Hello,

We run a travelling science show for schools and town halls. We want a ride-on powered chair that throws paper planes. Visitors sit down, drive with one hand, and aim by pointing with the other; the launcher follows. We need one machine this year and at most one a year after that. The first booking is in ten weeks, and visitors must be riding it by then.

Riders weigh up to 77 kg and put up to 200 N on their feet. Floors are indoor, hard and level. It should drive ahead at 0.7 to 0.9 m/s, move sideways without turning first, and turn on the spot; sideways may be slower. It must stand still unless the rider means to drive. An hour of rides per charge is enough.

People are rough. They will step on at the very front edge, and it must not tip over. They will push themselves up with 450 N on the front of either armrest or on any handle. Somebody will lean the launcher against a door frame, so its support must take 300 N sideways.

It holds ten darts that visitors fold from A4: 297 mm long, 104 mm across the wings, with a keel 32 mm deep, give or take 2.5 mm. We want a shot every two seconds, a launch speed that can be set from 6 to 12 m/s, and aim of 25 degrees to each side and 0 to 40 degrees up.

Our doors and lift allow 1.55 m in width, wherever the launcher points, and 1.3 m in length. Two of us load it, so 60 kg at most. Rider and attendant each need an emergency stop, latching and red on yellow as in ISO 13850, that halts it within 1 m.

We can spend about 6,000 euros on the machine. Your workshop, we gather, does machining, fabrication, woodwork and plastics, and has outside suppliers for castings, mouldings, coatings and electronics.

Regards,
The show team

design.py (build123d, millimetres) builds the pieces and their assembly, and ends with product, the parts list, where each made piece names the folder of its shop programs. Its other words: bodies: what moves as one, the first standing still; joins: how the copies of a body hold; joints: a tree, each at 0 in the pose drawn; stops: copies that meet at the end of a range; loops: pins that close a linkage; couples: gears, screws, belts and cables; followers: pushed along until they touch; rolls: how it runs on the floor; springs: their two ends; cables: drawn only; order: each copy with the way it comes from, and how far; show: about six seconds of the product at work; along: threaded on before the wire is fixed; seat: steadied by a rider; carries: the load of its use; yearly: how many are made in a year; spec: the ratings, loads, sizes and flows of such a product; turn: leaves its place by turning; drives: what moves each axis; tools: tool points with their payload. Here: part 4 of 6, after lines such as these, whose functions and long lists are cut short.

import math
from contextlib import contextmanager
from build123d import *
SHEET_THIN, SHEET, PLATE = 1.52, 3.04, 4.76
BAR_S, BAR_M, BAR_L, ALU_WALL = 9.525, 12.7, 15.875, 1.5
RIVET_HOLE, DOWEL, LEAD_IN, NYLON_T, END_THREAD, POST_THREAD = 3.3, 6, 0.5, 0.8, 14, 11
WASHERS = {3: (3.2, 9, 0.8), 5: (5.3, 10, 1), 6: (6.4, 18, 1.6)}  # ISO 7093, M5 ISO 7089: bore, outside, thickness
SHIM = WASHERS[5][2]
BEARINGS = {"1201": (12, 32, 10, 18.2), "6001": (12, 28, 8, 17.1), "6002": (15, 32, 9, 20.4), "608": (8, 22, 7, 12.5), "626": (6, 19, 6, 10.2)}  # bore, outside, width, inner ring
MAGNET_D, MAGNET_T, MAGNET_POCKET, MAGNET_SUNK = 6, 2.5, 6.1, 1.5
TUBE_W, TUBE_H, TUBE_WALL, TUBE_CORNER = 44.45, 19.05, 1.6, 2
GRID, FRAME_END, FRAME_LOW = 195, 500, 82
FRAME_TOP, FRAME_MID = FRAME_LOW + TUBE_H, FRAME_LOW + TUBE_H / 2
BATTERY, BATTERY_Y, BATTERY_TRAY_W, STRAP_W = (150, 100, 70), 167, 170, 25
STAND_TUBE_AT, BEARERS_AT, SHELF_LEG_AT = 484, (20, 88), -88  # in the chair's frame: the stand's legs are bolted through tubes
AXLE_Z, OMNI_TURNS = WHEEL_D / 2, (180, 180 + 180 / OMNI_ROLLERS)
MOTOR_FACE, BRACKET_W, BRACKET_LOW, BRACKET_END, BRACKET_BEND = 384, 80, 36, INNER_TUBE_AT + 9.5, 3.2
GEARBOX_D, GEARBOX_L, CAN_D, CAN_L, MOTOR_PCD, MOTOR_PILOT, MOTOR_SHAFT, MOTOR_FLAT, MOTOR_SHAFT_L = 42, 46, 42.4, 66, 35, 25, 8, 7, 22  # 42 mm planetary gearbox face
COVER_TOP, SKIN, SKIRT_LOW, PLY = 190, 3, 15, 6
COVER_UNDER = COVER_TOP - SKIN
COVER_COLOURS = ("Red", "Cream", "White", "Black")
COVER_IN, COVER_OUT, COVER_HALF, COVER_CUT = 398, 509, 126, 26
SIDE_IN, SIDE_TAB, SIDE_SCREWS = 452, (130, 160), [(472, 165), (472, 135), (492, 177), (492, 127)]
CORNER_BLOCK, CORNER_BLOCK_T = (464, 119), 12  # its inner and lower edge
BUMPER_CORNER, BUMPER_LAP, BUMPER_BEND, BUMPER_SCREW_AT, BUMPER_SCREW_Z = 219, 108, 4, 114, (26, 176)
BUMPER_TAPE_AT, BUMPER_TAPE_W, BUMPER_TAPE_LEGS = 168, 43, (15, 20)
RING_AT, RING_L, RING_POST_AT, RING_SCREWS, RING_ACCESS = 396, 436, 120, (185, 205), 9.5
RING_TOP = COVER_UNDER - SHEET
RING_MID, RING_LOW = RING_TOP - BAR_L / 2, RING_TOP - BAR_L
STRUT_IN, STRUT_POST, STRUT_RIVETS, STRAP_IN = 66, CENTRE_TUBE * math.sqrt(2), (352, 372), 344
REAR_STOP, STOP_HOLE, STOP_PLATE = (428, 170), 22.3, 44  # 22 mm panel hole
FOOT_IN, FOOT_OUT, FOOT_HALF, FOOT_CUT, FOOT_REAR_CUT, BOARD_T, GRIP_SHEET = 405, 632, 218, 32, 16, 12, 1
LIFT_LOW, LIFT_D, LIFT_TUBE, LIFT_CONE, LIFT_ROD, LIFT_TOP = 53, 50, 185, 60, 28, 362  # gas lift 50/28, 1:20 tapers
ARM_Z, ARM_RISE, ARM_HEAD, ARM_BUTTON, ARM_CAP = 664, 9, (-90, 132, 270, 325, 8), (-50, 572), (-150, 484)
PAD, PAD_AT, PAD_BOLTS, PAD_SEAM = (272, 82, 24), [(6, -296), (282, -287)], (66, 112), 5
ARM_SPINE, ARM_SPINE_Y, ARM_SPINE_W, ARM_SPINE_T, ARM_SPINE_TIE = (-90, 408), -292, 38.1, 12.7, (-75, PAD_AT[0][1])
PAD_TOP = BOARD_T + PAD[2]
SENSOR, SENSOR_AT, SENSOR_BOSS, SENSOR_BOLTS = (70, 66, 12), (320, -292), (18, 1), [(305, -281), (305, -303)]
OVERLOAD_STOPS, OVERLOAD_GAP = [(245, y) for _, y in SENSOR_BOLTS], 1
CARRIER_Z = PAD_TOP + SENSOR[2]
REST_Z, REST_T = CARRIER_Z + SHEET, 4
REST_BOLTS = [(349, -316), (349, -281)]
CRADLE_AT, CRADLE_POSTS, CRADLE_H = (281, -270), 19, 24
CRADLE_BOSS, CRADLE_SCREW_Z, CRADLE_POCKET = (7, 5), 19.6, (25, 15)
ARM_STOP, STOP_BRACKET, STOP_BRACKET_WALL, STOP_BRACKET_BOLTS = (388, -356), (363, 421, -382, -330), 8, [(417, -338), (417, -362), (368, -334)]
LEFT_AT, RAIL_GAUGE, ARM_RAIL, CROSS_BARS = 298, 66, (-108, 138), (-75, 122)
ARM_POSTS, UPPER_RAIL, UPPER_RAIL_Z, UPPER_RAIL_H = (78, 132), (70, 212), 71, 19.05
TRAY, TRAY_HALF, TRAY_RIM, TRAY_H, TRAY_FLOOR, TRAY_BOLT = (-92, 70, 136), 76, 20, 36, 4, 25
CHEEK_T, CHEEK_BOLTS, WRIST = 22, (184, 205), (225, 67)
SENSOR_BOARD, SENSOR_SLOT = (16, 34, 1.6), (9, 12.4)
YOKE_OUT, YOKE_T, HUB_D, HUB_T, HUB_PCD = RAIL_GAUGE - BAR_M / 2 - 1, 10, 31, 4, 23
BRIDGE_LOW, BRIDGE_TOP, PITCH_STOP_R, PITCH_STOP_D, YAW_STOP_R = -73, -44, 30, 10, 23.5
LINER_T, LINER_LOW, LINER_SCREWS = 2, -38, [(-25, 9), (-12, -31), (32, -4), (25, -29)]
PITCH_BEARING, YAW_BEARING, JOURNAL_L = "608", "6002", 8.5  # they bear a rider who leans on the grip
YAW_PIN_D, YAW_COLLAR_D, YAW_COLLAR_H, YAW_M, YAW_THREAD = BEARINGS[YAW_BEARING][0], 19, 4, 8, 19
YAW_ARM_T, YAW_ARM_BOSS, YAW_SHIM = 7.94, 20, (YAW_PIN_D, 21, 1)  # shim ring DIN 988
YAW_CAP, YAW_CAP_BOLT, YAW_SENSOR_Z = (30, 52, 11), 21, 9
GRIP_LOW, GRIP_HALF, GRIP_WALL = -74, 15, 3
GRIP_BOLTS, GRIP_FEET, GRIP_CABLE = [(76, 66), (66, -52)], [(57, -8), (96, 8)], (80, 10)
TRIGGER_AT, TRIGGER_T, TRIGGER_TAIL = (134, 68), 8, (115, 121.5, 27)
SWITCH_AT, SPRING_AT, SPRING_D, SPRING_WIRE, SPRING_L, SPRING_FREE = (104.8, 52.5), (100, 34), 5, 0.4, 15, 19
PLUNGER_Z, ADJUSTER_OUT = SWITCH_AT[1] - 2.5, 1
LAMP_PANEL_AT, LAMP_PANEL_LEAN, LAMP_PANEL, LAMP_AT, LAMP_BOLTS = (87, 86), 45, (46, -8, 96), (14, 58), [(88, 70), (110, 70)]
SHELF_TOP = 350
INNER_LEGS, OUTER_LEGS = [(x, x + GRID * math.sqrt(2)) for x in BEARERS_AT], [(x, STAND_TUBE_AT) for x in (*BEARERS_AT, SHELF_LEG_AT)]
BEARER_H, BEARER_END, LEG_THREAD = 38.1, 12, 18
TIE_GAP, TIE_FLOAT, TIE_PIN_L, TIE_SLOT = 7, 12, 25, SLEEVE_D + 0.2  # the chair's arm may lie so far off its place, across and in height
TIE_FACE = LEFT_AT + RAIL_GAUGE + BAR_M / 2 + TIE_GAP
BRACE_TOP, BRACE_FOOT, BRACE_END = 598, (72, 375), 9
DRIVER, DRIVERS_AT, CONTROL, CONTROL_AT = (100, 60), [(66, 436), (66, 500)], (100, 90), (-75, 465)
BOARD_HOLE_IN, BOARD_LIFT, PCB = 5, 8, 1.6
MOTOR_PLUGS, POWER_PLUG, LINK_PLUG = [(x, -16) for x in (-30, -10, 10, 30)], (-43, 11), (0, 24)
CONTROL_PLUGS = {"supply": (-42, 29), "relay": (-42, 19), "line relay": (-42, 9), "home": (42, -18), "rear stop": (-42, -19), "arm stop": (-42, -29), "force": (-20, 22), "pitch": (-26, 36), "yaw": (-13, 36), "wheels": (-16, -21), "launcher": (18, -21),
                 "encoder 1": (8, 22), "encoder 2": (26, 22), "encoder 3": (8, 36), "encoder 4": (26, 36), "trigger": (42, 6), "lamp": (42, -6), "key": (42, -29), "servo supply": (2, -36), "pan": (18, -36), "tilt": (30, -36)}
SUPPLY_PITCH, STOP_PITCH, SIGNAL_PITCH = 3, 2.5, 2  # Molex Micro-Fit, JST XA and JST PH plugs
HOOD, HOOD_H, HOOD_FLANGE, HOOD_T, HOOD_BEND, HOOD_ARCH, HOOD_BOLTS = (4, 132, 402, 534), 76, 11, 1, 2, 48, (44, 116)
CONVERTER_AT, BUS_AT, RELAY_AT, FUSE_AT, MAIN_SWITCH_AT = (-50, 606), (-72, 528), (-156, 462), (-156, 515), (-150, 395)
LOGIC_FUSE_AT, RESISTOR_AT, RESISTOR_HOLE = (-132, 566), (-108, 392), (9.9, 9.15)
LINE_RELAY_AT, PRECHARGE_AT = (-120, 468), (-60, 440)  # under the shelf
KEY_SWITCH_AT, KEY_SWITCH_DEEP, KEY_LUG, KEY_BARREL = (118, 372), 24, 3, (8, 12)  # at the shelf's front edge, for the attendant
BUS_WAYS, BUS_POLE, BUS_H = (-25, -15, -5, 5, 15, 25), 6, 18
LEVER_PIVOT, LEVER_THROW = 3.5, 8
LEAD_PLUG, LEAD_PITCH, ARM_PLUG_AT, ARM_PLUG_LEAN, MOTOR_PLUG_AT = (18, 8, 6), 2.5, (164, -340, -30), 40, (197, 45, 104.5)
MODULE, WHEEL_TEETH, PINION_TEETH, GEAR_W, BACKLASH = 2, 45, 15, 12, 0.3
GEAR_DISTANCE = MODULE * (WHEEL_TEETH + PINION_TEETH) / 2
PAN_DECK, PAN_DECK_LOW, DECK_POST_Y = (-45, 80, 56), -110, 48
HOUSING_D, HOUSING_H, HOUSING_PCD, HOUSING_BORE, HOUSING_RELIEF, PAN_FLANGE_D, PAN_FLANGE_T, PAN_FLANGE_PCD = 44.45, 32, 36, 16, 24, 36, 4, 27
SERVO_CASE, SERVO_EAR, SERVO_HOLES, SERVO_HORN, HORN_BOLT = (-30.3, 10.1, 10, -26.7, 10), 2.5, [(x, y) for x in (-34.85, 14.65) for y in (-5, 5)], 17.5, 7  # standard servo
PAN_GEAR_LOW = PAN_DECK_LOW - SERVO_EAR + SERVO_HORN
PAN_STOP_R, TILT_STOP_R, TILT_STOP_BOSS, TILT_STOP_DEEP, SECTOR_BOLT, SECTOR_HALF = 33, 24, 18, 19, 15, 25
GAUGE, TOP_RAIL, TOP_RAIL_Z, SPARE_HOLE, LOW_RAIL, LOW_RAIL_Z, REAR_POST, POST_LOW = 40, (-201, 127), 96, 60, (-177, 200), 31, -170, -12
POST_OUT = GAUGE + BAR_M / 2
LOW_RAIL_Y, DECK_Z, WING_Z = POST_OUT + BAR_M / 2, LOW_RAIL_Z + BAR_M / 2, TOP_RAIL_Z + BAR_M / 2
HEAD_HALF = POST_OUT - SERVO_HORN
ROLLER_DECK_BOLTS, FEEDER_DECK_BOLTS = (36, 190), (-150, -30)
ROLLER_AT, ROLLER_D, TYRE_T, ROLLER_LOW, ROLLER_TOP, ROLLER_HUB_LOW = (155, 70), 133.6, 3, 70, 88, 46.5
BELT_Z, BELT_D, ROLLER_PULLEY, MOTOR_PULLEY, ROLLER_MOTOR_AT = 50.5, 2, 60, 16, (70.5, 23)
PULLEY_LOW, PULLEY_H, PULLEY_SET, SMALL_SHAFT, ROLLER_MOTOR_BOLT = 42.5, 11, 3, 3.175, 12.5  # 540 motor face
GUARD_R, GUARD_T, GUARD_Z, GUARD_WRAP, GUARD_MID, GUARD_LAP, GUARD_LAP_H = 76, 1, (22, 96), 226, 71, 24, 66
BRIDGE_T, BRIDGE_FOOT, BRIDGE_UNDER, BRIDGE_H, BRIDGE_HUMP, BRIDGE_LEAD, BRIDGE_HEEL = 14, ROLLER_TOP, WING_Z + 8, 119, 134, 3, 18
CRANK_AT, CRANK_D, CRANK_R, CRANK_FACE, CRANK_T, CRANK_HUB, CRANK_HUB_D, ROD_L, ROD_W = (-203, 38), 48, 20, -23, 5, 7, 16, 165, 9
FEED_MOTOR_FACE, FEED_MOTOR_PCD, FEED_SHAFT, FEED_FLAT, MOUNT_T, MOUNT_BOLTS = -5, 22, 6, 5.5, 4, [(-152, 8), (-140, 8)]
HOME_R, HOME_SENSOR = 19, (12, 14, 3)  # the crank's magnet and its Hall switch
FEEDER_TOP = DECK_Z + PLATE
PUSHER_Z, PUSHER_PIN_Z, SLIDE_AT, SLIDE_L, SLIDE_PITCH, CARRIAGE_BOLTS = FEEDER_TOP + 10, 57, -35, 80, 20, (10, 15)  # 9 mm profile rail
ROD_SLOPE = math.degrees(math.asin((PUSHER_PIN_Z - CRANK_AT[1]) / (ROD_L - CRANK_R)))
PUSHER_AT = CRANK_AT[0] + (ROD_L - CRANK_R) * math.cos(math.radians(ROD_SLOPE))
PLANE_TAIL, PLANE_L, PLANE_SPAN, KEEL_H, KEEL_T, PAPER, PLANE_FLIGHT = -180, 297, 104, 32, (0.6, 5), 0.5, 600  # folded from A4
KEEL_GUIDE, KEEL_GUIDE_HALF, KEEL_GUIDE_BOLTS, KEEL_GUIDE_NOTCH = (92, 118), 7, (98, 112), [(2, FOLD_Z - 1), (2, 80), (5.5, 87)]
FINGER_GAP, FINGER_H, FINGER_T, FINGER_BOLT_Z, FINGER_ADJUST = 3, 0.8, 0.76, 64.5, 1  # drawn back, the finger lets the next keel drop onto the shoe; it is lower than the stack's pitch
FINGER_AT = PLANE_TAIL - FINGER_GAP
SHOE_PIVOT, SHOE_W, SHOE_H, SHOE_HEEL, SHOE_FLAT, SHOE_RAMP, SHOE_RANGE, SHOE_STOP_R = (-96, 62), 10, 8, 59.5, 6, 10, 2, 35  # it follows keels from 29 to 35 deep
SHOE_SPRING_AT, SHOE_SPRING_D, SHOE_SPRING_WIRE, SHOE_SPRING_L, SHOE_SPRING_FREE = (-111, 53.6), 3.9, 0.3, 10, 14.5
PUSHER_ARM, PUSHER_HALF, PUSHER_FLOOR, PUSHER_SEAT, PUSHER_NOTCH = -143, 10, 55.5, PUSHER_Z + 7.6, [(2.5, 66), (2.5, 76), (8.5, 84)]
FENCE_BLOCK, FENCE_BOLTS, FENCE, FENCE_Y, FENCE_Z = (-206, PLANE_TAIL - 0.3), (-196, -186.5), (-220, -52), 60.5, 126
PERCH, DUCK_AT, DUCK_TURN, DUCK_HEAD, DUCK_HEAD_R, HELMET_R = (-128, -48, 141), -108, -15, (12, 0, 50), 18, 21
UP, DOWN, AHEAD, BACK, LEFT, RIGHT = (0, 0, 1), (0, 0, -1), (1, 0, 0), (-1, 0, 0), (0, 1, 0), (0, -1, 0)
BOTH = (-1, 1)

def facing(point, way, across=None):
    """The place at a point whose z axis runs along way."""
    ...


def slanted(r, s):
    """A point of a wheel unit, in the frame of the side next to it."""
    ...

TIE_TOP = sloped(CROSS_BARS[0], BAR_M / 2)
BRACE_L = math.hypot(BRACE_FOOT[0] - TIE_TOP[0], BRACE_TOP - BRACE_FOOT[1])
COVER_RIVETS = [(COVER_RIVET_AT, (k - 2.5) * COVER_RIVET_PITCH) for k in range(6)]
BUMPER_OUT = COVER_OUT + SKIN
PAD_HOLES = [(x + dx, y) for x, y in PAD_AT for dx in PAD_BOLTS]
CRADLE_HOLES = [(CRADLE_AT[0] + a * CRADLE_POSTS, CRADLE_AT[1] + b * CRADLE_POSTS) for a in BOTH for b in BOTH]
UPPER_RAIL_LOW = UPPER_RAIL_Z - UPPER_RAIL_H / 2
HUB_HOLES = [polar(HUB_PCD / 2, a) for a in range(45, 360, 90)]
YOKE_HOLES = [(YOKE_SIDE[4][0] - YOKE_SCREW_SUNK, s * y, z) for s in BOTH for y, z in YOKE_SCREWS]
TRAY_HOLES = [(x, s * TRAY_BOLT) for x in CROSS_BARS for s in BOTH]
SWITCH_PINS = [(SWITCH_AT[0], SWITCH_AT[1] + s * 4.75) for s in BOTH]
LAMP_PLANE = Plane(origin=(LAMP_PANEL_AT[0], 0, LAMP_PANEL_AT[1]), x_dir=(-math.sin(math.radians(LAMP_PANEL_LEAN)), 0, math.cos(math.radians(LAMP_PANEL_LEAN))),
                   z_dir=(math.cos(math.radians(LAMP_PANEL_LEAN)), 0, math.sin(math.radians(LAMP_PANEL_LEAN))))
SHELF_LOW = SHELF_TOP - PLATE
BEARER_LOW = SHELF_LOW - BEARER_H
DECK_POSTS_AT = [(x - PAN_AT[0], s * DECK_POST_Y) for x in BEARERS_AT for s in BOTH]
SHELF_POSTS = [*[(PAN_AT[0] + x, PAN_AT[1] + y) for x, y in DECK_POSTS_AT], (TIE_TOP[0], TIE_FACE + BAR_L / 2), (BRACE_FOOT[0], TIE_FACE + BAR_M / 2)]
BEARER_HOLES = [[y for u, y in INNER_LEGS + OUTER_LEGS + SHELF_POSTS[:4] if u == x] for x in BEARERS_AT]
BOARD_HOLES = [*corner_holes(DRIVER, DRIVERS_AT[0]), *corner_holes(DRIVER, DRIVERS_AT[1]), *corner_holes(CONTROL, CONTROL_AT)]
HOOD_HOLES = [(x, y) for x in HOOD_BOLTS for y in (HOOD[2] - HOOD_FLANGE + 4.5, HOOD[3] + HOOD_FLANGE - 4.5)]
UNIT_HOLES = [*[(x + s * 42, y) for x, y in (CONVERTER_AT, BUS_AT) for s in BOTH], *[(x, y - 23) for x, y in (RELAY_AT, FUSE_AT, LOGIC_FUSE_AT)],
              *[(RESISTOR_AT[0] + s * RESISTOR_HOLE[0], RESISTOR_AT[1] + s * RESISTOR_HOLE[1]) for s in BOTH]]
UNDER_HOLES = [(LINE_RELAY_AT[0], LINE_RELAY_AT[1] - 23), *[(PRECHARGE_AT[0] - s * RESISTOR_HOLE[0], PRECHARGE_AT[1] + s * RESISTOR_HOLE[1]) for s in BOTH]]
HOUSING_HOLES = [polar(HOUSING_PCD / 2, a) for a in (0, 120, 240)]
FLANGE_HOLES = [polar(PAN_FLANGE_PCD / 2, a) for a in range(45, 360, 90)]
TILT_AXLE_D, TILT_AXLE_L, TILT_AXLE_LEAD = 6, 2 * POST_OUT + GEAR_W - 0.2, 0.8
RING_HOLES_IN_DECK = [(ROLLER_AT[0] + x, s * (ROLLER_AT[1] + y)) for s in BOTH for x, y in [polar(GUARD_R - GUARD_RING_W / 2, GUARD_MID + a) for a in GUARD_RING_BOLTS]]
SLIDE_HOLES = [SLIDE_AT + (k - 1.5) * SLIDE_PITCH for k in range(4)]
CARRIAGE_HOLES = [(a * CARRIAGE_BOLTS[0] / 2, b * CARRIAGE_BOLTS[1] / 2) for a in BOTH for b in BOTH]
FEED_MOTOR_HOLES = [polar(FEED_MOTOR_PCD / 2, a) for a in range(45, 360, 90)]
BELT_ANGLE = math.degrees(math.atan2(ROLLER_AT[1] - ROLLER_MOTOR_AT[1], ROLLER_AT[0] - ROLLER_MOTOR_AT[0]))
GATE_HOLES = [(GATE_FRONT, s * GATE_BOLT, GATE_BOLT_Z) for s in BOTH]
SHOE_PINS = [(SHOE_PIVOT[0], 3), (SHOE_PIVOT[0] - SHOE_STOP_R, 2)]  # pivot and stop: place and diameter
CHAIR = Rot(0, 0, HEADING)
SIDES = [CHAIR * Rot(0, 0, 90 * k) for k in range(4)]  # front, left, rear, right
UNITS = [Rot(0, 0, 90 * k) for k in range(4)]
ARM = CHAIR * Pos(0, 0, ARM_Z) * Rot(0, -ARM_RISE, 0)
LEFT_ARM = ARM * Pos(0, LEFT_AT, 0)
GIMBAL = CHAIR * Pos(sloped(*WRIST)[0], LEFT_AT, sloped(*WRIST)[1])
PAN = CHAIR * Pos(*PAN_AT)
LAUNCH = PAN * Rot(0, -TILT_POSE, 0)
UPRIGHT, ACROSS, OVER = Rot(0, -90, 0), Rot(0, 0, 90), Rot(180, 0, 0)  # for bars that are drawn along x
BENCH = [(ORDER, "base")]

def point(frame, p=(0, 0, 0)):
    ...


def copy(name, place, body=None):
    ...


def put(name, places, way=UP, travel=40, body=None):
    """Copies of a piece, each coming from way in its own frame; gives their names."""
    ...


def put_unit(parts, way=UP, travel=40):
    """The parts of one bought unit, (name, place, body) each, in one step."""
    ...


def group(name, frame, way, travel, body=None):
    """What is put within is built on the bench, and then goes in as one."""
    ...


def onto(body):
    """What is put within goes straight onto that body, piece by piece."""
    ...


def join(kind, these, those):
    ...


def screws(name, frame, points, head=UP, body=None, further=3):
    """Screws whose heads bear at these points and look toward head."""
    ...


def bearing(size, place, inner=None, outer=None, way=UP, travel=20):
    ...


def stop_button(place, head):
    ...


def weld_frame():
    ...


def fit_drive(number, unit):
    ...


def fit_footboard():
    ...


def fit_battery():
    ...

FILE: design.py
def fit_covers():
    put("Strut", [frame * Pos(0, 0, RING_MID) for frame in SIDES])
    for frame in SIDES:
        put("Ring rail", frame * Pos(RING_AT, 0, RING_MID) * ACROSS)
        screws("Cap screw M5x12", frame, [(x, y, RING_LOW + ALU_WALL) for x, y in ((STRUT_POST, 0), (RING_AT, RING_POST_AT), (RING_AT, -RING_POST_AT))], further=18)
        put("Strap", frame * Pos(0, 0, RING_TOP))
        put("Short blind rivet", [frame * Pos(x, 0, RING_TOP + SHEET_THIN) for x in (*STRUT_RIVETS, RING_AT)], travel=12)
    for unit, colour, front in zip(UNITS, COVER_COLOURS, (-1, 0, 0, 1)):
        with group(f"{colour.lower()} cover", unit, UP, 180):
            top = put(f"{colour} cover top", unit * Pos(0, 0, COVER_UNDER))
            put("Cover rail", unit * Pos(0, 0, RING_TOP), DOWN)
            put("Long blind rivet", [unit * Pos(x, y, COVER_TOP) for x, y in COVER_RIVETS], travel=14)
            skirt = put("Skirt", unit * facing((COVER_OUT - PLY, 0, 0), AHEAD, LEFT))
            flat = lambda middle, thick: unit * facing((0, middle + thick / 2, 0), RIGHT, AHEAD)
            sides = [put("Front cover side" if s == front else "Cover side", flat(s * (COVER_HALF - PLY / 2), PLY), (0, 0, -s), 20) for s in BOTH]
            join("glue", [skirt, *sides], top)
            join("glue", sides, skirt)
            if front:
                put("Corner block", flat(front * BUMPER_SCREW_AT, CORNER_BLOCK_T), (0, 0, front), 20)
                screws("Tapping screw 2.9x13", unit, [(x, front * COVER_HALF, z) for x, z in SIDE_SCREWS], (0, front, 0))
                screws("Tapping screw 2.9x13", unit, [(COVER_OUT, front * BUMPER_SCREW_AT, BUMPER_SCREW_Z[1])], AHEAD)
    ring_screws = lambda z: [(RING_AT, s * y, z) for s in BOTH for y in RING_SCREWS]
    screws("Tapping screw 3.5x13", SIDES[0], ring_screws(COVER_UNDER))
    for frame, which in zip(SIDES[1:], ("Left", "Rear", "Right")):
        with group(f"{which.lower()} bumper", frame, UP, 180):
            top = put(f"{which} bumper top", frame * Pos(0, 0, COVER_UNDER))
            join("glue", put("Bumper wall", frame, DOWN), top)
            join("glue", put("Bumper tape", [frame * Rot(0, 0, s * 45) * Pos(BUMPER_OUT, -s * BUMPER_TAPE_AT, COVER_TOP) for s in BOTH], travel=25), top)
            if which == "Rear":
                join("glue", put("Stop plate", frame * Pos(*REAR_STOP, COVER_TOP)), top)
                stop_button(REAR_STOP_PLACE, "rear stop")
        screws("Tapping screw 3.5x13", frame, ring_screws(COVER_TOP))
        x, y = slanted(BUMPER_OUT, BUMPER_SCREW_AT)
        for s in BOTH:
            screws("Tapping screw 2.9x9.5", frame, [(x, s * y, z) for z in BUMPER_SCREW_Z], (1, s, 0))


def raise_stand():
    legs, innermost = INNER_LEGS + OUTER_LEGS, (*INNER_LEGS[0], SHELF_LOW)
    put("Frame sleeve", [CHAIR * Pos(x, y, FRAME_LOW + TUBE_WALL) for x, y in legs], travel=20)
    put("Stand leg", [CHAIR * Pos(x, y, FRAME_TOP) * UPRIGHT for x, y in legs[:-1]], AHEAD, 100)
    put("Shelf leg", CHAIR * Pos(*legs[-1], FRAME_TOP) * UPRIGHT, AHEAD, 100)
    screws("Button screw M6x35", CHAIR, [(x, y, FRAME_LOW) for x, y in legs], DOWN)
    for which, x, along in zip(("Rear", "Front"), BEARERS_AT, BEARER_HOLES):
        put(f"{which} bearer", CHAIR * Pos(x, 0, BEARER_LOW + BEARER_H / 2) * ACROSS)
        put("Bearer sleeve", [CHAIR * Pos(x, y, BEARER_LOW + ALU_WALL) for y in along])
    put("Large washer M6", CHAIR * Pos(*innermost), travel=5)
    screws("Button screw M6x55", CHAIR * Pos(0, 0, WASHERS[6][2]), [innermost])
    put("Shelf", CHAIR * Pos(0, 0, SHELF_LOW))
    screws("Button screw M6x55", SHELF_FRAME, [(x, y, 0) for x, y in legs[1:-1]])
    screws("Button screw M6x16", SHELF_FRAME, [(*legs[-1], 0)])
    put("Deck post", [SHELF_FRAME * Pos(x, y) * UPRIGHT for x, y in SHELF_POSTS[:4]], AHEAD)
    screws("Button screw M6x55", CHAIR, [(x, y, BEARER_LOW) for x, y in SHELF_POSTS[:4]], DOWN)
    put("Tie post", SHELF_FRAME * Pos(*SHELF_POSTS[4]) * UPRIGHT, AHEAD)
    put("Cleat", SHELF_FRAME * Pos(*SHELF_POSTS[5]) * UPRIGHT, AHEAD)
    screws("Button screw M6x16", CHAIR, [(x, y, SHELF_LOW) for x, y in SHELF_POSTS[4:]], DOWN, further=BEARER_H + 10)
    y, lean = TIE_FACE - BAR_M / 2, math.degrees(math.atan2(BRACE_TOP - BRACE_FOOT[1], BRACE_FOOT[0] - TIE_TOP[0]))
    brace = CHAIR * Pos(TIE_TOP[0], y, BRACE_TOP) * Rot(0, lean, 0)
    put("Brace", brace, RIGHT)
    screws("Cap screw M4x10", brace, [(x, BAR_M / 2 - ALU_WALL, 0) for x in (0, BRACE_L)], RIGHT, further=15)


def fit_electrics():
    put("Board spacer", [SHELF_FRAME * Pos(x, y) for x, y in BOARD_HOLES])
    put("Driver board", DRIVER_FRAMES)
    put("Control board", CONTROL_FRAME)
    screws("Cap screw M3x14", SHELF_FRAME, [(x, y, BOARD_LIFT + PCB) for x, y in BOARD_HOLES])
    put("Converter", SHELF_FRAME * Pos(*CONVERTER_AT))
    put("Bus block", SHELF_FRAME * Pos(*BUS_AT))
    put("Relay", SHELF_FRAME * Pos(*RELAY_AT))
    put("Fuse holder", SHELF_FRAME * Pos(*FUSE_AT))
    put("Logic fuse holder", SHELF_FRAME * Pos(*LOGIC_FUSE_AT))
    put("Brake resistor", SHELF_FRAME * Pos(*RESISTOR_AT))
    screws("Button screw M3x8", SHELF_FRAME, [(x, y, 3) for x, y in UNIT_HOLES])
    put("Relay", LINE_RELAY)
    put("Precharge resistor", PRECHARGE)
    screws("Button screw M3x8", SHELF_FRAME, [(x, y, -PLATE - 3) for x, y in UNDER_HOLES], DOWN, further=40)
    put_unit([("Main switch", MAIN_SWITCH, None), ("Main switch lever", MAIN_SWITCH * Pos(0, 0, LEVER_PIVOT) * Rot(0, LEVER_THROW, 0) * Pos(0, 0, -LEVER_PIVOT), "main switch")], DOWN, 35)
    put("Main switch nut", MAIN_SWITCH)
    put_unit([("Key switch", KEY_SWITCH, None), ("Key switch barrel", KEY_SWITCH, "key switch")])
    put("Key switch nut", KEY_SWITCH * Pos(0, 0, -PLATE) * OVER, travel=30)
    put("Board hood", SHELF_FRAME, travel=70)
    screws("Button screw M3x6", SHELF_FRAME, [(x, y, HOOD_T) for x, y in HOOD_HOLES])


def geared_servo(place, body, way, screw, bears, head):
    """A servo with its pinion on the horn."""
    put_unit([("Servo", place, None), ("Servo horn", place, body)], way, 45)
    screws(screw, place, [(x, y, bears) for x, y in SERVO_HOLES], head, further=30)
    put("Pinion", place * Pos(0, 0, SERVO_HORN), travel=12, body=body)
    screws("Button screw M3x16", place, [(s * HORN_BOLT, 0, SERVO_HORN + GEAR_W) for s in BOTH], body=body)


def build_pan_unit():
    width = BEARINGS["6001"][2]
    deck = PAN * Pos(0, 0, PAN_DECK_LOW)
    with group("pan unit", PAN, UP, 60):
        housing = put("Pan housing", deck)
        join("press", bearing("6001", deck * Pos(0, 0, -width), inner="pan head")[0], housing)
        put("Pan sleeve", deck * Pos(0, 0, width - HOUSING_H), DOWN, body="pan head")
        join("press", bearing("6001", deck * Pos(0, 0, -HOUSING_H), inner="pan head", way=DOWN)[0], housing)
        put("Pan deck", deck)
        screws("Button screw M4x12", deck, [(x, y, PLATE) for x, y in HOUSING_HOLES])
        put("Stop pin", deck * Pos(-PAN_STOP_R, 0, PLATE))
        screws("Button screw M4x12", deck, [(-PAN_STOP_R, 0, 0)], DOWN)
        with group("pan head", PAN, UP, 60, "pan head"):
            head = put("Pan head", PAN)
            put("Pan shaft", PAN * Pos(0, 0, PAN_GEAR_LOW), DOWN, 10)
            screws("Tapping screw 3.5x16", PAN, [(x, y, PAN_GEAR_LOW - PAN_FLANGE_T) for x, y in FLANGE_HOLES], DOWN)
            seats = [PAN * facing((0, s * (HEAD_HALF - BEARINGS["626"][2]), 0), (0, s, 0)) for s in BOTH]
            join("press", bearing("626", seats[0], inner="launcher")[0], head)
            put("Tilt sleeve", seats[0] * facing((0, 0, 0), DOWN), travel=2 * HEAD_HALF, body="launcher")
            join("press", bearing("626", seats[1], inner="launcher")[0], head)
            join("glue", put("Dowel 6x30", PAN * facing((0, POST_OUT - 1 - TILT_STOP_DEEP, -TILT_STOP_R), LEFT), travel=22), head)
            geared_servo(TILT_SERVO, "tilt pinion", UP, "Tapping screw 2.9x13", SERVO_EAR, UP)
        put("Large washer M6", deck * facing((0, 0, -HOUSING_H), DOWN), travel=10, body="pan head")
        screws("Button screw M6x12", deck, [(0, 0, -HOUSING_H - WASHERS[6][2])], DOWN, "pan head")
        geared_servo(PAN_SERVO, "pan pinion", DOWN, "Button screw M3x8", 0, DOWN)
    screws("Button screw M6x16", deck, [(x, y, PLATE) for x, y in DECK_POSTS_AT])


def fit_roller(s, which):
    width, deck = BEARINGS["608"][2], DECK_Z + SHEET
    hub, motor = LAUNCH * Pos(ROLLER_AT[0], s * ROLLER_AT[1], 0), roller_motor(s)
    roller, pulley = f"{which} roller", f"{which} pulley"
    put_unit([("Roller motor", motor, None), ("Roller motor shaft", motor, pulley)], DOWN, 20)
    screws("Button screw M3x6", motor, [(a * ROLLER_MOTOR_BOLT, 0, SHEET) for a in BOTH])
    seat = motor * Pos(0, 0, PULLEY_LOW - DECK_Z)
    put("Motor pulley", seat, travel=12, body=pulley)
    screws("Set screw M3x6", seat, [(-SMALL_SHAFT / 2 - 6, 0, PULLEY_SET)], BACK, pulley)
    ring = put("Guard ring", hub * Pos(0, 0, deck) * Rot(0, 0, s * GUARD_MID))
    screws("Tapping screw 2.9x13", LAUNCH, [(x, y, DECK_Z) for x, y in RING_HOLES_IN_DECK if y * s > 0], DOWN)
    put("Roller axle", hub * Pos(0, 0, deck))
    screws("Button screw M4x12", hub, [(0, 0, DECK_Z)], DOWN)
    with group(roller, hub, UP, 50, roller):
        wheel = put("Roller", hub)
        join("press", bearing("608", hub * Pos(0, 0, ROLLER_HUB_LOW), inner="launcher", way=DOWN)[0], wheel)
        put("Roller sleeve", hub * Pos(0, 0, ROLLER_HUB_LOW + width), body="launcher")
        join("press", bearing("608", hub * Pos(0, 0, ROLLER_TOP - width), inner="launcher")[0], wheel)
        join("glue", put("Tyre", hub * Pos(0, 0, ROLLER_LOW)), wheel)
    # The open cord is threaded round the hub, under the tyre; its ends are butt-welded, and the loop is lifted onto the motor's pulley
    BENCH[-1][0].append({"put": [copy("Belt", motor * Pos(0, 0, BELT_Z - DECK_Z) * Rot(0, 0, s * BELT_ANGLE))], "in_place": "threaded"})
    foot = hub * Pos(0, 0, GUARD_Z[0]) * Rot(0, 0, s * GUARD_MID)
    guard = put("Guard", foot, travel=80)
    join("glue", guard, ring)
    join("glue", put("Guard lap", foot * Rot(0, 0, s * (GUARD_LAP - GUARD_WRAP) / 2), AHEAD, 8), guard)


def build_feeder():
    put("Feeder deck", LAUNCH * Pos(0, 0, DECK_Z))
    rail, pusher = LAUNCH * Pos(SLIDE_AT, 0, FEEDER_TOP), LAUNCH * Pos(PUSHER_AT, 0, 0)
    put("Slide rail", rail)
    screws("Cap screw M3x8", LAUNCH, [(x, 0, FEEDER_TOP + 3) for x in SLIDE_HOLES], further=6)
    put("Carriage", pusher * Pos(0, 0, FEEDER_TOP), AHEAD, 90, "pusher")
    with group("feeder drive", LAUNCH, UP, 30):
        mount = put("Feeder mount", LAUNCH)
        join("glue", put("Home sensor", HOME, travel=10), mount)
        put_unit([("Feeder motor", FEED_MOTOR, None), ("Feeder motor shaft", FEED_MOTOR * CRANK_TURN, "crank")], DOWN, 25)
        screws("Button screw M3x8", FEED_MOTOR, [(x, y, MOUNT_T) for x, y in FEED_MOTOR_HOLES])
        with group("crank", CRANK, UP, 15, "crank"):
            crank = put("Crank", CRANK)
            join("glue", put("Magnet", CRANK * facing((-HOME_R, 0, MAGNET_SUNK - CRANK_T), DOWN), travel=8), crank)
        screws("Set screw M3x5", CRANK, [(FEED_FLAT - FEED_SHAFT / 2 + 5, 0, -CRANK_T - CRANK_HUB / 2)], AHEAD, "crank")
    screws("Button screw M3x10", LAUNCH, [(x, y, FEEDER_TOP + 6) for x, y in MOUNT_BOLTS])
    with group("pusher", LAUNCH, UP, 40, "pusher"):
        arm = put("Pusher", LAUNCH)
        join("press", put("Insert M3", ROD_PINS[1], travel=8), arm)  # inserts are knurled and melted in
        put("Shoe spring", LAUNCH * Pos(SHOE_SPRING_AT[0], 0, SHOE_SPRING_AT[1]), travel=15)
        with group("shoe", LAUNCH, UP, 20, "shoe"):
            heel = LAUNCH * facing((FINGER_AT, 0, FINGER_BOLT_Z), BACK, RIGHT)
            shoe = put("Feed shoe", LAUNCH)
            join("press", put("Insert M3", heel, travel=8), shoe)
            put("Finger", heel, travel=8)
            screws("Button screw M3x6", heel, [(0, 0, FINGER_T)])
        for x, d in SHOE_PINS:
            join("glue", put(f"Dowel {d}x20", LAUNCH * facing((x, -PUSHER_HALF, SHOE_PIVOT[1]), LEFT), travel=22), arm)
    screws("Cap screw M3x10", pusher, [(x, y, PUSHER_SEAT) for x, y in CARRIAGE_HOLES], body="pusher", further=6)
    for pin, body in zip(ROD_PINS, ("crank", "pusher")):
        put("Nylon washer", pin, travel=8, body=body)
    put("Feeder rod", ROD_PINS[0] * Pos(0, 0, NYLON_T) * Rot(0, 0, 180), LEFT, 40, "rod")
    for pin, body in zip(ROD_PINS, ("crank", "pusher")):
        put("Shoulder screw", pin, travel=12, body=body)


def build_pivot():
    """The axle goes through the head first, and carries each piece as it is slid on."""
    put("Tilt axle", LAUNCH * facing((0, 0.1 - POST_OUT, 0), LEFT), DOWN, TILT_AXLE_L)
    for s in BOTH:
        put("Tilt spacer", LAUNCH * facing((0, s * HEAD_HALF, 0), (0, s, 0)), travel=35)
        put("Pivot post", LAUNCH * Pos(0, s * GAUGE, 0) * UPRIGHT, (0, s, 0), 30)
    put("Tilt sector", LAUNCH * facing((0, POST_OUT + GEAR_W, 0), RIGHT, AHEAD), DOWN, 15)
    screws("Button screw M4x20", LAUNCH, [(0, POST_OUT + GEAR_W, SECTOR_BOLT)], LEFT)
    for y, way in ((-POST_OUT, RIGHT), (POST_OUT + GEAR_W, LEFT)):
        end = LAUNCH * facing((0, y, 0), way)
        put("Large washer M3", end, travel=8)
        screws("Button screw M3x8", end, [(0, 0, WASHERS[3][2])])


def build_launcher():
    with onto("launcher"):
        build_pivot()
        for s in BOTH:
            rail = LAUNCH * Pos(0, s * LOW_RAIL_Y, LOW_RAIL_Z) * Rot(90 - 90 * s, 0, 0)
            put("Low rail", rail, LEFT, 20)
            screws("Cap screw M4x10", rail, [(0, ALU_WALL - BAR_M / 2, 0)], LEFT, further=15)
            put("Rear post", LAUNCH * Pos(REAR_POST, s * GAUGE, 0) * UPRIGHT, AHEAD, 60)
            screws("Cap screw M4x10", rail, [(REAR_POST, ALU_WALL - BAR_M / 2, 0)], LEFT, further=15)
        with group("feeder", LAUNCH, UP, 90):
            build_feeder()
        screws("Tapping screw 3.5x13", LAUNCH, [(x, s * LOW_RAIL_Y, FEEDER_TOP) for s in BOTH for x in FEEDER_DECK_BOLTS])
        put("Roller deck", LAUNCH * Pos(0, 0, DECK_Z))
        screws("Tapping screw 3.5x9.5", LAUNCH, [(x, s * LOW_RAIL_Y, DECK_Z + SHEET) for s in BOTH for x in ROLLER_DECK_BOLTS])
        put("Keel guide", LAUNCH)
        screws("Tapping screw 2.9x13", LAUNCH, [(x, 0, DECK_Z) for x in KEEL_GUIDE_BOLTS], DOWN)
        for s, which in zip(BOTH, ("right", "left")):
            fit_roller(s, which)
        for s in BOTH:
            put("Top rail", LAUNCH * Pos(0, s * GAUGE, TOP_RAIL_Z))
            screws("Cap screw M4x10", LAUNCH, [(x, s * GAUGE, TOP_RAIL_Z - BAR_M / 2 + ALU_WALL) for x in (REAR_POST, 0)], further=15)
        put("Bridge", LAUNCH * Pos(ROLLER_AT[0], 0, 0))
        screws("Cap screw M4x40", LAUNCH, [(ROLLER_AT[0], s * ROLLER_AT[1], BRIDGE_H) for s in BOTH])
        with group("gate", LAUNCH, UP, 40):  # it is set down on a gauge that lies across the wing rails, and clamped
            gate = put("Gate", LAUNCH)
            join("press", put("Insert M3", [LAUNCH * facing(p, AHEAD) for p in GATE_HOLES], travel=8), gate)
        seats = [(x + BRIDGE_T, y, z) for x, y, z in GATE_HOLES]
        put("Large washer M3", [LAUNCH * facing(p, AHEAD) for p in seats], travel=8)
        screws("Cap screw M3x20", LAUNCH * Pos(WASHERS[3][2], 0, 0), seats, AHEAD)


def fit_magazine():
    put("Paper plane", LAUNCH * Pos(PLANE_TAIL, 0, WING_Z), travel=50, body="plane")
    put("Plane stack", LAUNCH * Pos(PLANE_TAIL, 0, WING_Z), travel=50, body="stack")
    put("Fence block", LAUNCH, LEFT, 60, "launcher")
    screws("Tapping screw 3.5x19", LAUNCH, [(x, POST_OUT + 8, TOP_RAIL_Z) for x in FENCE_BOLTS], LEFT, "launcher", 16)
    line = LAUNCH * Pos(0, FENCE_Y, FENCE_Z)
    fence = put("Fence", line, body="launcher")
    screws("Tapping screw 3.5x25", line, [(x, 0, BAR_M / 2) for x in FENCE_BOLTS], body="launcher")
    perch = put("Perch", line, AHEAD, 80, "launcher")
    join("glue", perch, fence)
    duck = LAUNCH * Pos(DUCK_AT, FENCE_Y + 4, PERCH[2]) * Rot(0, 0, DUCK_TURN)
    join("glue", put_unit([("Duck", duck, "launcher"), ("Duck helmet", duck, "launcher"), ("Chin strap", duck, "launcher")])[0], perch)


def fit_chair():
    lift = put_unit([("Lift tube", Pos(0, 0, LIFT_LOW), None), ("Lift cylinder", Pos(0, 0, LIFT_LOW), None)], travel=70)
    join("press", lift[0], "Seat socket-1")
    chair = put_unit([(name, CHAIR, None) for name in ("Chair mechanism", "Seat", "Backrest", "Left arm bracket", "Right arm bracket")], travel=50)
    join("press", lift[1], chair[0])  # both are tapers, seated by a rider's weight before the tie pin goes in; the column would swivel but for that pin


def fit_right_arm():
    under = -ARM_SPINE_T
    with group("right arm", ARM, UP, 40):
        put("Arm board", ARM)
        put("Stop bracket", ARM)
        screws("Tapping screw 3.5x25", ARM, [(x, y, 0) for x, y in STOP_BRACKET_BOLTS], DOWN)
        stop_button(ARM_STOP_PLACE, "arm stop")
        put("Arm spine", ARM * Pos(0, ARM_SPINE_Y, under / 2), DOWN)
        put("Front pad", ARM * Pos(*PAD_AT[1], BOARD_T))
        screws("Button screw M6x35", ARM, [(x, y, under) for x, y in PAD_HOLES[2:]], DOWN)
        put("Overload stop", [ARM * Pos(x, y) for x, y in OVERLOAD_STOPS])
        screws("Cap screw M5x25", ARM, [(x, y, under) for x, y in OVERLOAD_STOPS], DOWN)
        put("Pad sleeve", [ARM * Pos(x, y) for x, y in SENSOR_BOLTS])
        put("Force sensor", ARM * Pos(*SENSOR_AT, PAD_TOP))
        put("Washer M5", [ARM * facing((x, y, under), DOWN) for x, y in SENSOR_BOLTS], travel=5)
        screws("Cap screw M5x60", ARM, [(x, y, under - SHIM) for x, y in SENSOR_BOLTS], DOWN)
        rest = ARM * Pos(0, 0, REST_Z)
        put("Rest plate", ARM * Pos(0, 0, CARRIER_Z))
        put("Hand rest", rest)
        screws("Button screw M4x16", rest, [(x, y, REST_T) for x, y in REST_BOLTS])
        cradle = put("Cradle", rest * Pos(*CRADLE_AT, REST_T))
        screws("Tapping screw 2.9x19", rest, [(x, y, CRADLE_SCREW_Z) for x, y in CRADLE_HOLES], further=12)
        join("glue", put("Run key", RUN_KEY_PLACE, travel=20), cradle)
    put("Lock nut M6", ARM * facing((*ARM_SPINE_TIE, under - ARM_HEAD[4]), DOWN, LEFT), AHEAD)
    screws("Button screw M6x30", ARM, [(*ARM_SPINE_TIE, 0)], further=15)
    put("Rear pad", ARM * Pos(*PAD_AT[0], BOARD_T))
    screws("Button screw M6x45", ARM, [(x, y, under - ARM_HEAD[4]) for x, y in PAD_HOLES[:2]], DOWN)
    put("Arm lead plug", ARM_PLUG, RIGHT)

def fit_left_arm():
    outside = RAIL_GAUGE + BAR_M / 2
    with group("left arm", CHAIR, UP, 40):
        put("Cross bar", [LEFT_ARM * Pos(x, 0, BAR_M / 2) * ACROSS for x in CROSS_BARS])
        for s in BOTH:
            put("Arm rail", LEFT_ARM * Pos(0, s * RAIL_GAUGE, BAR_M / 2), (0, s, 0))
            screws("Button screw M4x25", LEFT_ARM, [(x, s * outside, BAR_M / 2) for x in CROSS_BARS[s > 0:]], (0, s, 0))
            put("Arm post", [LEFT_ARM * Pos(x, s * RAIL_GAUGE, BAR_M) * UPRIGHT for x in ARM_POSTS], AHEAD)
            screws("Button screw M4x20", LEFT_ARM, [(x, s * RAIL_GAUGE, 0) for x in ARM_POSTS], DOWN)
            put("Upper rail", LEFT_ARM * Pos(0, s * RAIL_GAUGE, UPPER_RAIL_Z))
            screws("Cap screw M4x10", LEFT_ARM, [(x, s * RAIL_GAUGE, UPPER_RAIL_LOW + ALU_WALL) for x in ARM_POSTS], further=22)
    put("Lock nut M6", [LEFT_ARM * facing((x, 0, -ARM_HEAD[4]), DOWN, LEFT) for x in CROSS_BARS], AHEAD)
    screws("Button screw M6x30", LEFT_ARM, [(x, 0, BAR_M) for x in CROSS_BARS])
    pin = LEFT_ARM * facing((CROSS_BARS[0], outside, BAR_M / 2), LEFT)
    put("Tie pin", pin, travel=30)
    screws("Cap screw M4x50", pin, [(0, 0, TIE_PIN_L)])
    put("Tray", LEFT_ARM * Pos(0, 0, BAR_M), travel=80)
    screws("Button screw M4x12", LEFT_ARM, [(x, y, BAR_M + TRAY_FLOOR) for x, y in TRAY_HOLES], further=36)


def build_grip():
    with group("grip", GIMBAL, UP, 30, "grip"):
        left = put("Left grip half", GIMBAL)
        join("glue", put("Dowel 3x20", GIMBAL * facing((TRIGGER_AT[0], 10, TRIGGER_AT[1]), RIGHT), travel=15), left)
        join("glue", put("Dowel 2x20", [GIMBAL * facing((x, 10, z), RIGHT) for x, z in SWITCH_PINS], travel=15), left)
        put_unit([("Trigger switch", TRIGGER_SWITCH, None), ("Switch plunger", TRIGGER_SWITCH, "plunger")], DOWN, 20)
        with group("trigger", GIMBAL, RIGHT, 20, "trigger"):
            put("Trigger", GIMBAL * facing((0, TRIGGER_T / 2, 0), RIGHT, AHEAD))
            screws("Set screw M3x8", GIMBAL, [(TRIGGER_TAIL[0] - ADJUSTER_OUT + 8, 0, PLUNGER_Z)], AHEAD)
        put("Trigger spring", GIMBAL * facing((SPRING_AT[0], 0, SPRING_AT[1]), AHEAD, LEFT), BACK, 15)
        put("Right grip half", GIMBAL, RIGHT, 15)
        screws("Tapping screw 2.9x19", GIMBAL, [(x, GRIP_WALL - GRIP_HALF, z) for x, z in GRIP_BOLTS], RIGHT, further=6)
        web = put("Lamp web", GIMBAL, LEFT)
        screws("Tapping screw 2.9x13", GIMBAL, [(x, GRIP_HALF + 4, z) for x, z in LAMP_BOLTS], LEFT)
        panel = put("Lamp panel", GIMBAL * LAMP_PLANE.location, DOWN, 12)
        join("glue", [web, put("Lamp", LAMP, DOWN, 12)], panel)
    screws("Tapping screw 3.5x19", GIMBAL, [(x, y, GRIP_LOW - YAW_ARM_T) for x, y in GRIP_FEET], DOWN, "grip")


def build_gimbal():
    width, face = BEARINGS[YAW_BEARING][2], RAIL_GAUGE - BAR_M / 2
    with group("gimbal", LEFT_ARM, AHEAD, 45, "yoke"):
        yoke = put("Gimbal yoke", GIMBAL)
        screws("Tapping screw 2.9x9.5", GIMBAL, YOKE_HOLES, AHEAD, further=6)
        join("press", bearing(YAW_BEARING, GIMBAL * Pos(0, 0, BRIDGE_TOP - width), inner="grip")[0], yoke)
        put("Yaw sleeve", GIMBAL * Pos(0, 0, BRIDGE_LOW + width), DOWN, 25, "grip")
        join("press", bearing(YAW_BEARING, GIMBAL * Pos(0, 0, BRIDGE_LOW), inner="grip", way=DOWN)[0], yoke)
        pin = put("Yaw pin", GIMBAL * Pos(0, 0, BRIDGE_TOP), travel=32, body="grip")
        put("Shim ring", GIMBAL * Pos(0, 0, GRIP_LOW), DOWN, 8, "grip")
        with group("yaw arm", GIMBAL, DOWN, 18, "grip"):
            put("Yaw arm", GIMBAL * Pos(0, 0, GRIP_LOW))
            put("Stop pin", GIMBAL * Pos(YAW_STOP_R, 0, GRIP_LOW))
            screws("Button screw M4x16", GIMBAL, [(YAW_STOP_R, 0, GRIP_LOW - YAW_ARM_T)], DOWN)
        screws("Button screw M8x25", GIMBAL, [(0, 0, GRIP_LOW - YAW_ARM_T)], DOWN, "grip")
        join("glue", put("Sensor magnet", GIMBAL * Pos(0, 0, BRIDGE_TOP + YAW_COLLAR_H - MAGNET_SUNK), travel=10, body="grip"), pin)
        for s, which in zip(BOTH, ("Inner", "Outer")):
            journal = GIMBAL * facing((0, s * YOKE_OUT, 0), (0, s, 0), AHEAD)
            pin = put("Pitch hub", journal, travel=14)
            screws("Button screw M3x10", journal, [(x, y, -YOKE_T) for x, y in HUB_HOLES], DOWN)
            join("glue", put("Dowel 10x16", GIMBAL * facing((0, s * (YOKE_OUT - YOKE_T), -PITCH_STOP_R), (0, s, 0)), travel=14), yoke)
            inside = s * (YOKE_OUT - YOKE_T - LINER_T)
            put("Cheek liner", GIMBAL * facing((0, inside + (s > 0) * LINER_T, 0), RIGHT, AHEAD), (0, 0, s), 8)
            screws("Tapping screw 2.9x9.5", GIMBAL, [(x, inside, z) for x, z in LINER_SCREWS], (0, -s, 0))
            ring = bearing(PITCH_BEARING, journal * Pos(0, 0, 1), outer="base")[0]
            if s < 0:
                join("glue", put("Sensor magnet", journal * Pos(0, 0, JOURNAL_L - MAGNET_SUNK), travel=10), pin)
            cheek = put(f"{which} gimbal block", LEFT_ARM * Pos(0, s * face, 0), (0, s, 0), 15, "base")
            join("press", ring, cheek)
            if s < 0:
                join("glue", put("Angle sensor", PITCH_SENSOR, LEFT, 40, "base"), cheek)
        cap = put("Yaw cap", GIMBAL * Pos(0, 0, BRIDGE_TOP))
        screws("Tapping screw 2.9x19", GIMBAL, [(0, s * YAW_CAP_BOLT, BRIDGE_TOP + YAW_CAP[2]) for s in BOTH])
        join("glue", put("Angle sensor", YAW_SENSOR, LEFT, 25), cap)
        build_grip()
    for s in BOTH:
        screws("Tapping screw 3.5x19", LEFT_ARM, [(x, s * (face + CHEEK_T - 2), UPPER_RAIL_Z) for x in CHEEK_BOLTS], (0, s, 0), further=5)
        screws("Tapping screw 3.5x6.5", LEFT_ARM, [(WRIST[0], s * (face + CHEEK_T - 2), WRIST[1])], (0, s, 0), further=5)


SHELF_FRAME = CHAIR * Pos(0, 0, SHELF_TOP)
DRIVER_FRAMES = [SHELF_FRAME * Pos(*at, BOARD_LIFT) for at in DRIVERS_AT]
CONTROL_FRAME = SHELF_FRAME * Pos(*CONTROL_AT, BOARD_LIFT)
MAIN_SWITCH = SHELF_FRAME * Pos(*MAIN_SWITCH_AT)
KEY_SWITCH = SHELF_FRAME * Pos(*KEY_SWITCH_AT)
LINE_RELAY, PRECHARGE = (SHELF_FRAME * facing((*at, -PLATE), DOWN, BACK) for at in (LINE_RELAY_AT, PRECHARGE_AT))
REAR_STOP_PLACE, ARM_STOP_PLACE = SIDES[2] * Pos(*REAR_STOP, COVER_TOP + 1), ARM * Pos(*ARM_STOP, PAD_TOP) * ACROSS
PAN_SERVO = PAN * Pos(GEAR_DISTANCE, 0, PAN_DECK_LOW - SERVO_EAR) * ACROSS
TILT_SERVO = PAN * facing((0, HEAD_HALF, -GEAR_DISTANCE), LEFT, BACK)
FEED_MOTOR, CRANK_TURN = LAUNCH * facing((CRANK_AT[0], FEED_MOTOR_FACE, CRANK_AT[1]), RIGHT, AHEAD), Rot(0, 0, 180 + ROD_SLOPE)
CRANK = FEED_MOTOR * Pos(0, 0, FEED_MOTOR_FACE - CRANK_FACE) * CRANK_TURN
ROD_PINS = [CRANK * Pos(CRANK_R, 0, 0), LAUNCH * facing((PUSHER_AT, CRANK_FACE, PUSHER_PIN_Z), RIGHT)]
HOME = FEED_MOTOR * Rot(0, 0, ROD_SLOPE) * Pos(HOME_R, 0, MOUNT_T)
RUN_KEY_PLACE = ARM * Pos(*CRADLE_AT, REST_Z + REST_T + CRADLE_H - CRADLE_POCKET[1])
YAW_SENSOR = GIMBAL * facing((0, 0, BRIDGE_TOP + YAW_SENSOR_Z), UP, LEFT)
PITCH_SENSOR = LEFT_ARM * facing((WRIST[0], BAR_M / 2 - RAIL_GAUGE - SENSOR_SLOT[1], WRIST[1]), RIGHT, AHEAD)
TRIGGER_SWITCH = GIMBAL * facing((SWITCH_AT[0], -3.2, SWITCH_AT[1]), LEFT, UP)
ARM_PLUG, MOTOR_PLUG = ARM * Pos(*ARM_PLUG_AT) * Rot(0, ARM_PLUG_LEAN, 0), UNITS[2] * Pos(*MOTOR_PLUG_AT)
LAMP = GIMBAL * LAMP_PLANE.location * Pos(LAMP_AT[0], -LAMP_AT[1], -1)


def roller_motor(s):
    return LAUNCH * Pos(ROLLER_MOTOR_AT[0], s * ROLLER_MOTOR_AT[1], DECK_Z)


weld_frame()
for number, unit in enumerate(UNITS, 1):
    fit_drive(number, unit)
put("Motor lead plug", MOTOR_PLUG)
fit_footboard()
fit_battery()
fit_covers()
raise_stand()
fit_electrics()
fit_chair()
fit_right_arm()
fit_left_arm()
build_gimbal()
build_pan_unit()
build_launcher()
fit_magazine()


# ---------------------------------------------------------------- cables

# The runs are tied to the tubes, posts and shelf that they follow; the ties aren't drawn
CABLES = []
WORLD = Location()
RED_LEAD, BLACK_LEAD, GREY_LEAD, YELLOW_LEAD, PINK_LEAD, WRAP = "#c62828 plastic", "black plastic", "#8d9096 plastic", "#e3cf2a plastic", "#c98bb9 plastic", "#d9d6e2 plastic"
HEAVY, MEDIUM, THIN, SHEATHED = 4, 2.2, 1.4, 3  # outside diameters: 4, 1 and 0.25 mm2, and several cores


def run(frame, *points, body="base", shift=(0, 0, 0)):
    return [(body, Vector(point(frame, Vector(p) + Vector(shift)))) for p in points]


def lead(d, finish, *runs):
    stations = [station for stretch in runs for station in stretch]
    legs = [(b - a).normalized() for (_, a), (_, b) in zip(stations, stations[1:])]
    ways = [legs[0], *[(a + b).normalized() for a, b in zip(legs, legs[1:])], legs[-1]]
    CABLES.append({"d": d, "finish": finish, "through": [[body, [round(v, 2) for v in at], [round(v, 4) for v in way]] for (body, at), way in zip(stations, ways)]})


def drop(frame, at, z, rise):
    """The last stretch, straight down onto a terminal."""
    return run(frame, (*at, z + rise), (*at, z))


def plug(frame, at, pole=0, rise=26):
    return drop(frame, (at[0] + pole, at[1]), PCB, rise)


def in_line(frame, pole, half):
    """The end of a lead in the front (1) or rear (-1) half of an in-line plug."""
    return run(frame, *[(half * x * LEAD_PLUG[0], pole * LEAD_PITCH / 2, 0) for x in (0.7, 0.5, 0.05)])[::half]


def control(name, pole=0, rise=26):
    return plug(CONTROL_FRAME, CONTROL_PLUGS[name], pole, rise)


def bus(way, pole, rise=22):
    return drop(SHELF_FRAME, (BUS_AT[0] + BUS_WAYS[way], BUS_AT[1] + pole * BUS_POLE), BUS_H - 3, rise)


def shelf(*points, shift=(0, 0, 0)):
    return run(SHELF_FRAME, *points, shift=shift)


POLES = ((1, RED_LEAD), (-1, BLACK_LEAD))


def wire_supply():
    pack = lambda s: run(WORLD, (BATTERY[0] / 2, BATTERY_Y + s * 12, 150), (BATTERY[0] / 2 + 18, BATTERY_Y + s * 12, 153))
    fuse = lambda s, at=FUSE_AT: drop(SHELF_FRAME, (at[0], at[1] + s * 8), 30, 16)
    resistor = lambda s: drop(SHELF_FRAME, (RESISTOR_AT[0], RESISTOR_AT[1] + s * 23), 9, 20)
    relay = lambda x, y, rise=16: drop(SHELF_FRAME, (RELAY_AT[0] + x, RELAY_AT[1] + y), 38, rise)
    line = lambda x, y, rise=16: drop(LINE_RELAY, (x, y), 38, rise)
    precharge = lambda s: drop(PRECHARGE, (0, s * 23), 9, 16)
    switch = lambda s: drop(MAIN_SWITCH, (s * 10, 0), -PLATE - 30, -16)
    lead(HEAVY, RED_LEAD, pack(1), run(CHAIR, (-75, 250, 185), (-150, 325, 225), (-208, 410, 290)), shelf((-215, 490, 15), (-205, 520, 52), (-178, 526, 66)), fuse(1))
    lead(HEAVY, RED_LEAD, fuse(-1)[::-1], shelf((-174, 500, 62), (-198, 480, 45), (-204, 455, -10), (-196, 425, -58), (-175, 402, -70)), switch(-1))
    lead(HEAVY, RED_LEAD, switch(1)[::-1], shelf((-137, 410, -70), (-124, 444, -76)), line(0, -8))
    lead(HEAVY, RED_LEAD, line(0, 8)[::-1], shelf((-119, 460, -88), (-122, 380, -80), (-134, 342, -42), (-134, 340, 20), (-138, 385, 66), (-150, 432, 74)), relay(0, -8))
    lead(MEDIUM, YELLOW_LEAD, line(-2, -8, 10)[::-1], shelf((-104, 444, -62), (-72, 422, -48)), precharge(-1))
    lead(MEDIUM, YELLOW_LEAD, line(-2, 8, 10)[::-1], shelf((-106, 464, -66), (-72, 460, -50)), precharge(1))
    lead(HEAVY, RED_LEAD, relay(0, 8)[::-1], shelf((-146, 486, 74), (-114, 520, 62)), bus(0, 1))
    lead(HEAVY, BLACK_LEAD, pack(-1), run(CHAIR, (-50, 235, 185), (-105, 315, 280)), shelf((-122, 345, 25), (-128, 410, 84), (-112, 490, 78)), bus(0, -1, 30))
    lead(HEAVY, RED_LEAD, line(2, -8, 20)[::-1], shelf((-136, 482, -82), (-168, 556, -56), (-180, 572, 10), (-168, 566, 58), (-144, 559, 66)), fuse(-1, LOGIC_FUSE_AT))
    lead(THIN, RED_LEAD, fuse(1, LOGIC_FUSE_AT)[::-1], shelf((-122, 560, 62), (-120, 515, 52)), control("supply", -SUPPLY_PITCH / 2))
    lead(MEDIUM, YELLOW_LEAD, relay(0, 0, 22)[::-1], shelf((-140, 448, 70), (-116, 424, 50)), resistor(1))
    lead(MEDIUM, BLACK_LEAD, resistor(-1)[::-1], shelf((-94, 396, 80), (-78, 485, 82)), bus(3, -1, 30))
    lead(THIN, BLACK_LEAD, bus(1, -1)[::-1], shelf((-100, 508, 52)), control("supply", SUPPLY_PITCH / 2))
    for s, finish in POLES:
        lead(THIN, finish, relay(s * 10, 0, 8)[::-1], shelf((-136 + 4 * s, 473, 57 - 4 * s)), control("relay", -s * 1.25))
        lead(THIN, YELLOW_LEAD, drop(KEY_SWITCH, (0, KEY_LUG * s), -KEY_SWITCH_DEEP - 5, -10)[::-1],
             shelf((140, 374, -30), (144, 377, 0), (130, 386, 28), (72, 389, 50), (20, 389, 60), (-16, 392, 57), shift=(0, 1.5 * s, 0)), control("key", 2 * SIGNAL_PITCH * s))  # a broken lead reads as slow
        lead(THIN, finish, line(s * 10, 0, 8)[::-1], shelf((-142, 486, -60), (-192, 490, -30), (-196, 490, 30), (-176, 488, 70), (-130, 478, 62), shift=(0, 1.5 * s, 0)), control("line relay", -s * 1.25))
        side_face = CONVERTER_AT[1] - 37
        lead(HEAVY, finish, bus(2, s, 20)[::-1], shelf((-76 + 3 * s, 538, 54 - 3 * s), (-72 + 4 * s, 548, 34), (-72 + 4 * s, side_face - 11, 17), (-72 + 4 * s, side_face, 14)))
        lead(MEDIUM, finish, shelf((-26, side_face, 14), (-26, side_face - 12, 16), (-22, 535, 48), (-35, 470, 66), (-60, 438, 58), shift=(-2 * s, 0, 0)), control("servo supply", -2 * s))
        for k, frame in enumerate(DRIVER_FRAMES):
            y = DRIVERS_AT[k][1] + POWER_PLUG[1]
            lead(HEAVY, finish, bus(4 + k, s)[::-1], shelf((-30, (BUS_AT[1] + y) / 2, 66), (2, y, 58), shift=(0, 2.5 * s, 0)), plug(frame, (POWER_PLUG[0], POWER_PLUG[1] + 2.5 * s), rise=28))
    for frame, at, name in zip(DRIVER_FRAMES, DRIVERS_AT, ("wheels", "launcher")):
        x = CONTROL_AT[0] + CONTROL_PLUGS[name][0]
        lead(HEAVY, GREY_LEAD, control(name)[::-1], shelf((x + 22, 450, 58), (0, at[1] - 4, 52), (42, at[1] + 14, 52)), plug(frame, LINK_PLUG, rise=20))


FLOOR_RUNS = [[(205, 110, 110)], [(110, 238, 112)], [(-150, -50, 110), (-60, -118, 108), (60, -118, 108), (150, -60, 110), (170, 110, 110)], [(60, -150, 110), (160, -70, 114), (180, 110, 114)]]  # along the frame's top


def wire_wheels():
    tail = MOTOR_FACE - GEARBOX_L - CAN_L
    for k, (unit, floor) in enumerate(zip(UNITS, FLOOR_RUNS)):
        aside = -1 if k == 1 else 1
        over = (230, -35, 106) if k == 1 else (224, 22, 108)
        for s, finish in POLES:
            x = -24 - 3 * s - 7 * (k % 2)
            start = run(unit, (tail - 8, 0, AXLE_Z + 16 * s), (tail - 22, aside * 2 * s, AXLE_Z + 14 * s + 4)) + run(unit, over, shift=(0, 2 * s, 0))
            if k == 2:
                lead(MEDIUM, finish, start, in_line(MOTOR_PLUG, s, 1))
                start = in_line(MOTOR_PLUG, s, -1)
            lead(MEDIUM, finish, start, run(WORLD, *floor, shift=(s, -s, s)),
                 run(CHAIR, (x, 295 + 3 * k, 135), (x, 330 + 3 * k, 250)), shelf((x, 342 + 2 * k, 10), (x + 8, 385, 46), (0, 428 + 3 * k, 46 + 2 * s), (DRIVERS_AT[0][0] + MOTOR_PLUGS[k][0] - 14, 424 + 1.5 * k, 46 + 2 * s)),
                 plug(DRIVER_FRAMES[0], MOTOR_PLUGS[k], -2 * s, 22))
        x, name = -42 - 4 * k, f"encoder {k + 1}"
        lead(SHEATHED, GREY_LEAD, run(unit, (tail - 9, 0, AXLE_Z), (tail - 26, aside * 6, AXLE_Z + 6)), run(unit, over, shift=(0, aside * 7, 0)), run(WORLD, *floor, shift=(-4, 4, 3)),
             run(CHAIR, (x, 295, 138), (x, 332, 250)), shelf((x, 344, 10), (x, 385, 58), (x - 8, CONTROL_AT[1] + CONTROL_PLUGS[name][1] - 24, 62)), control(name))
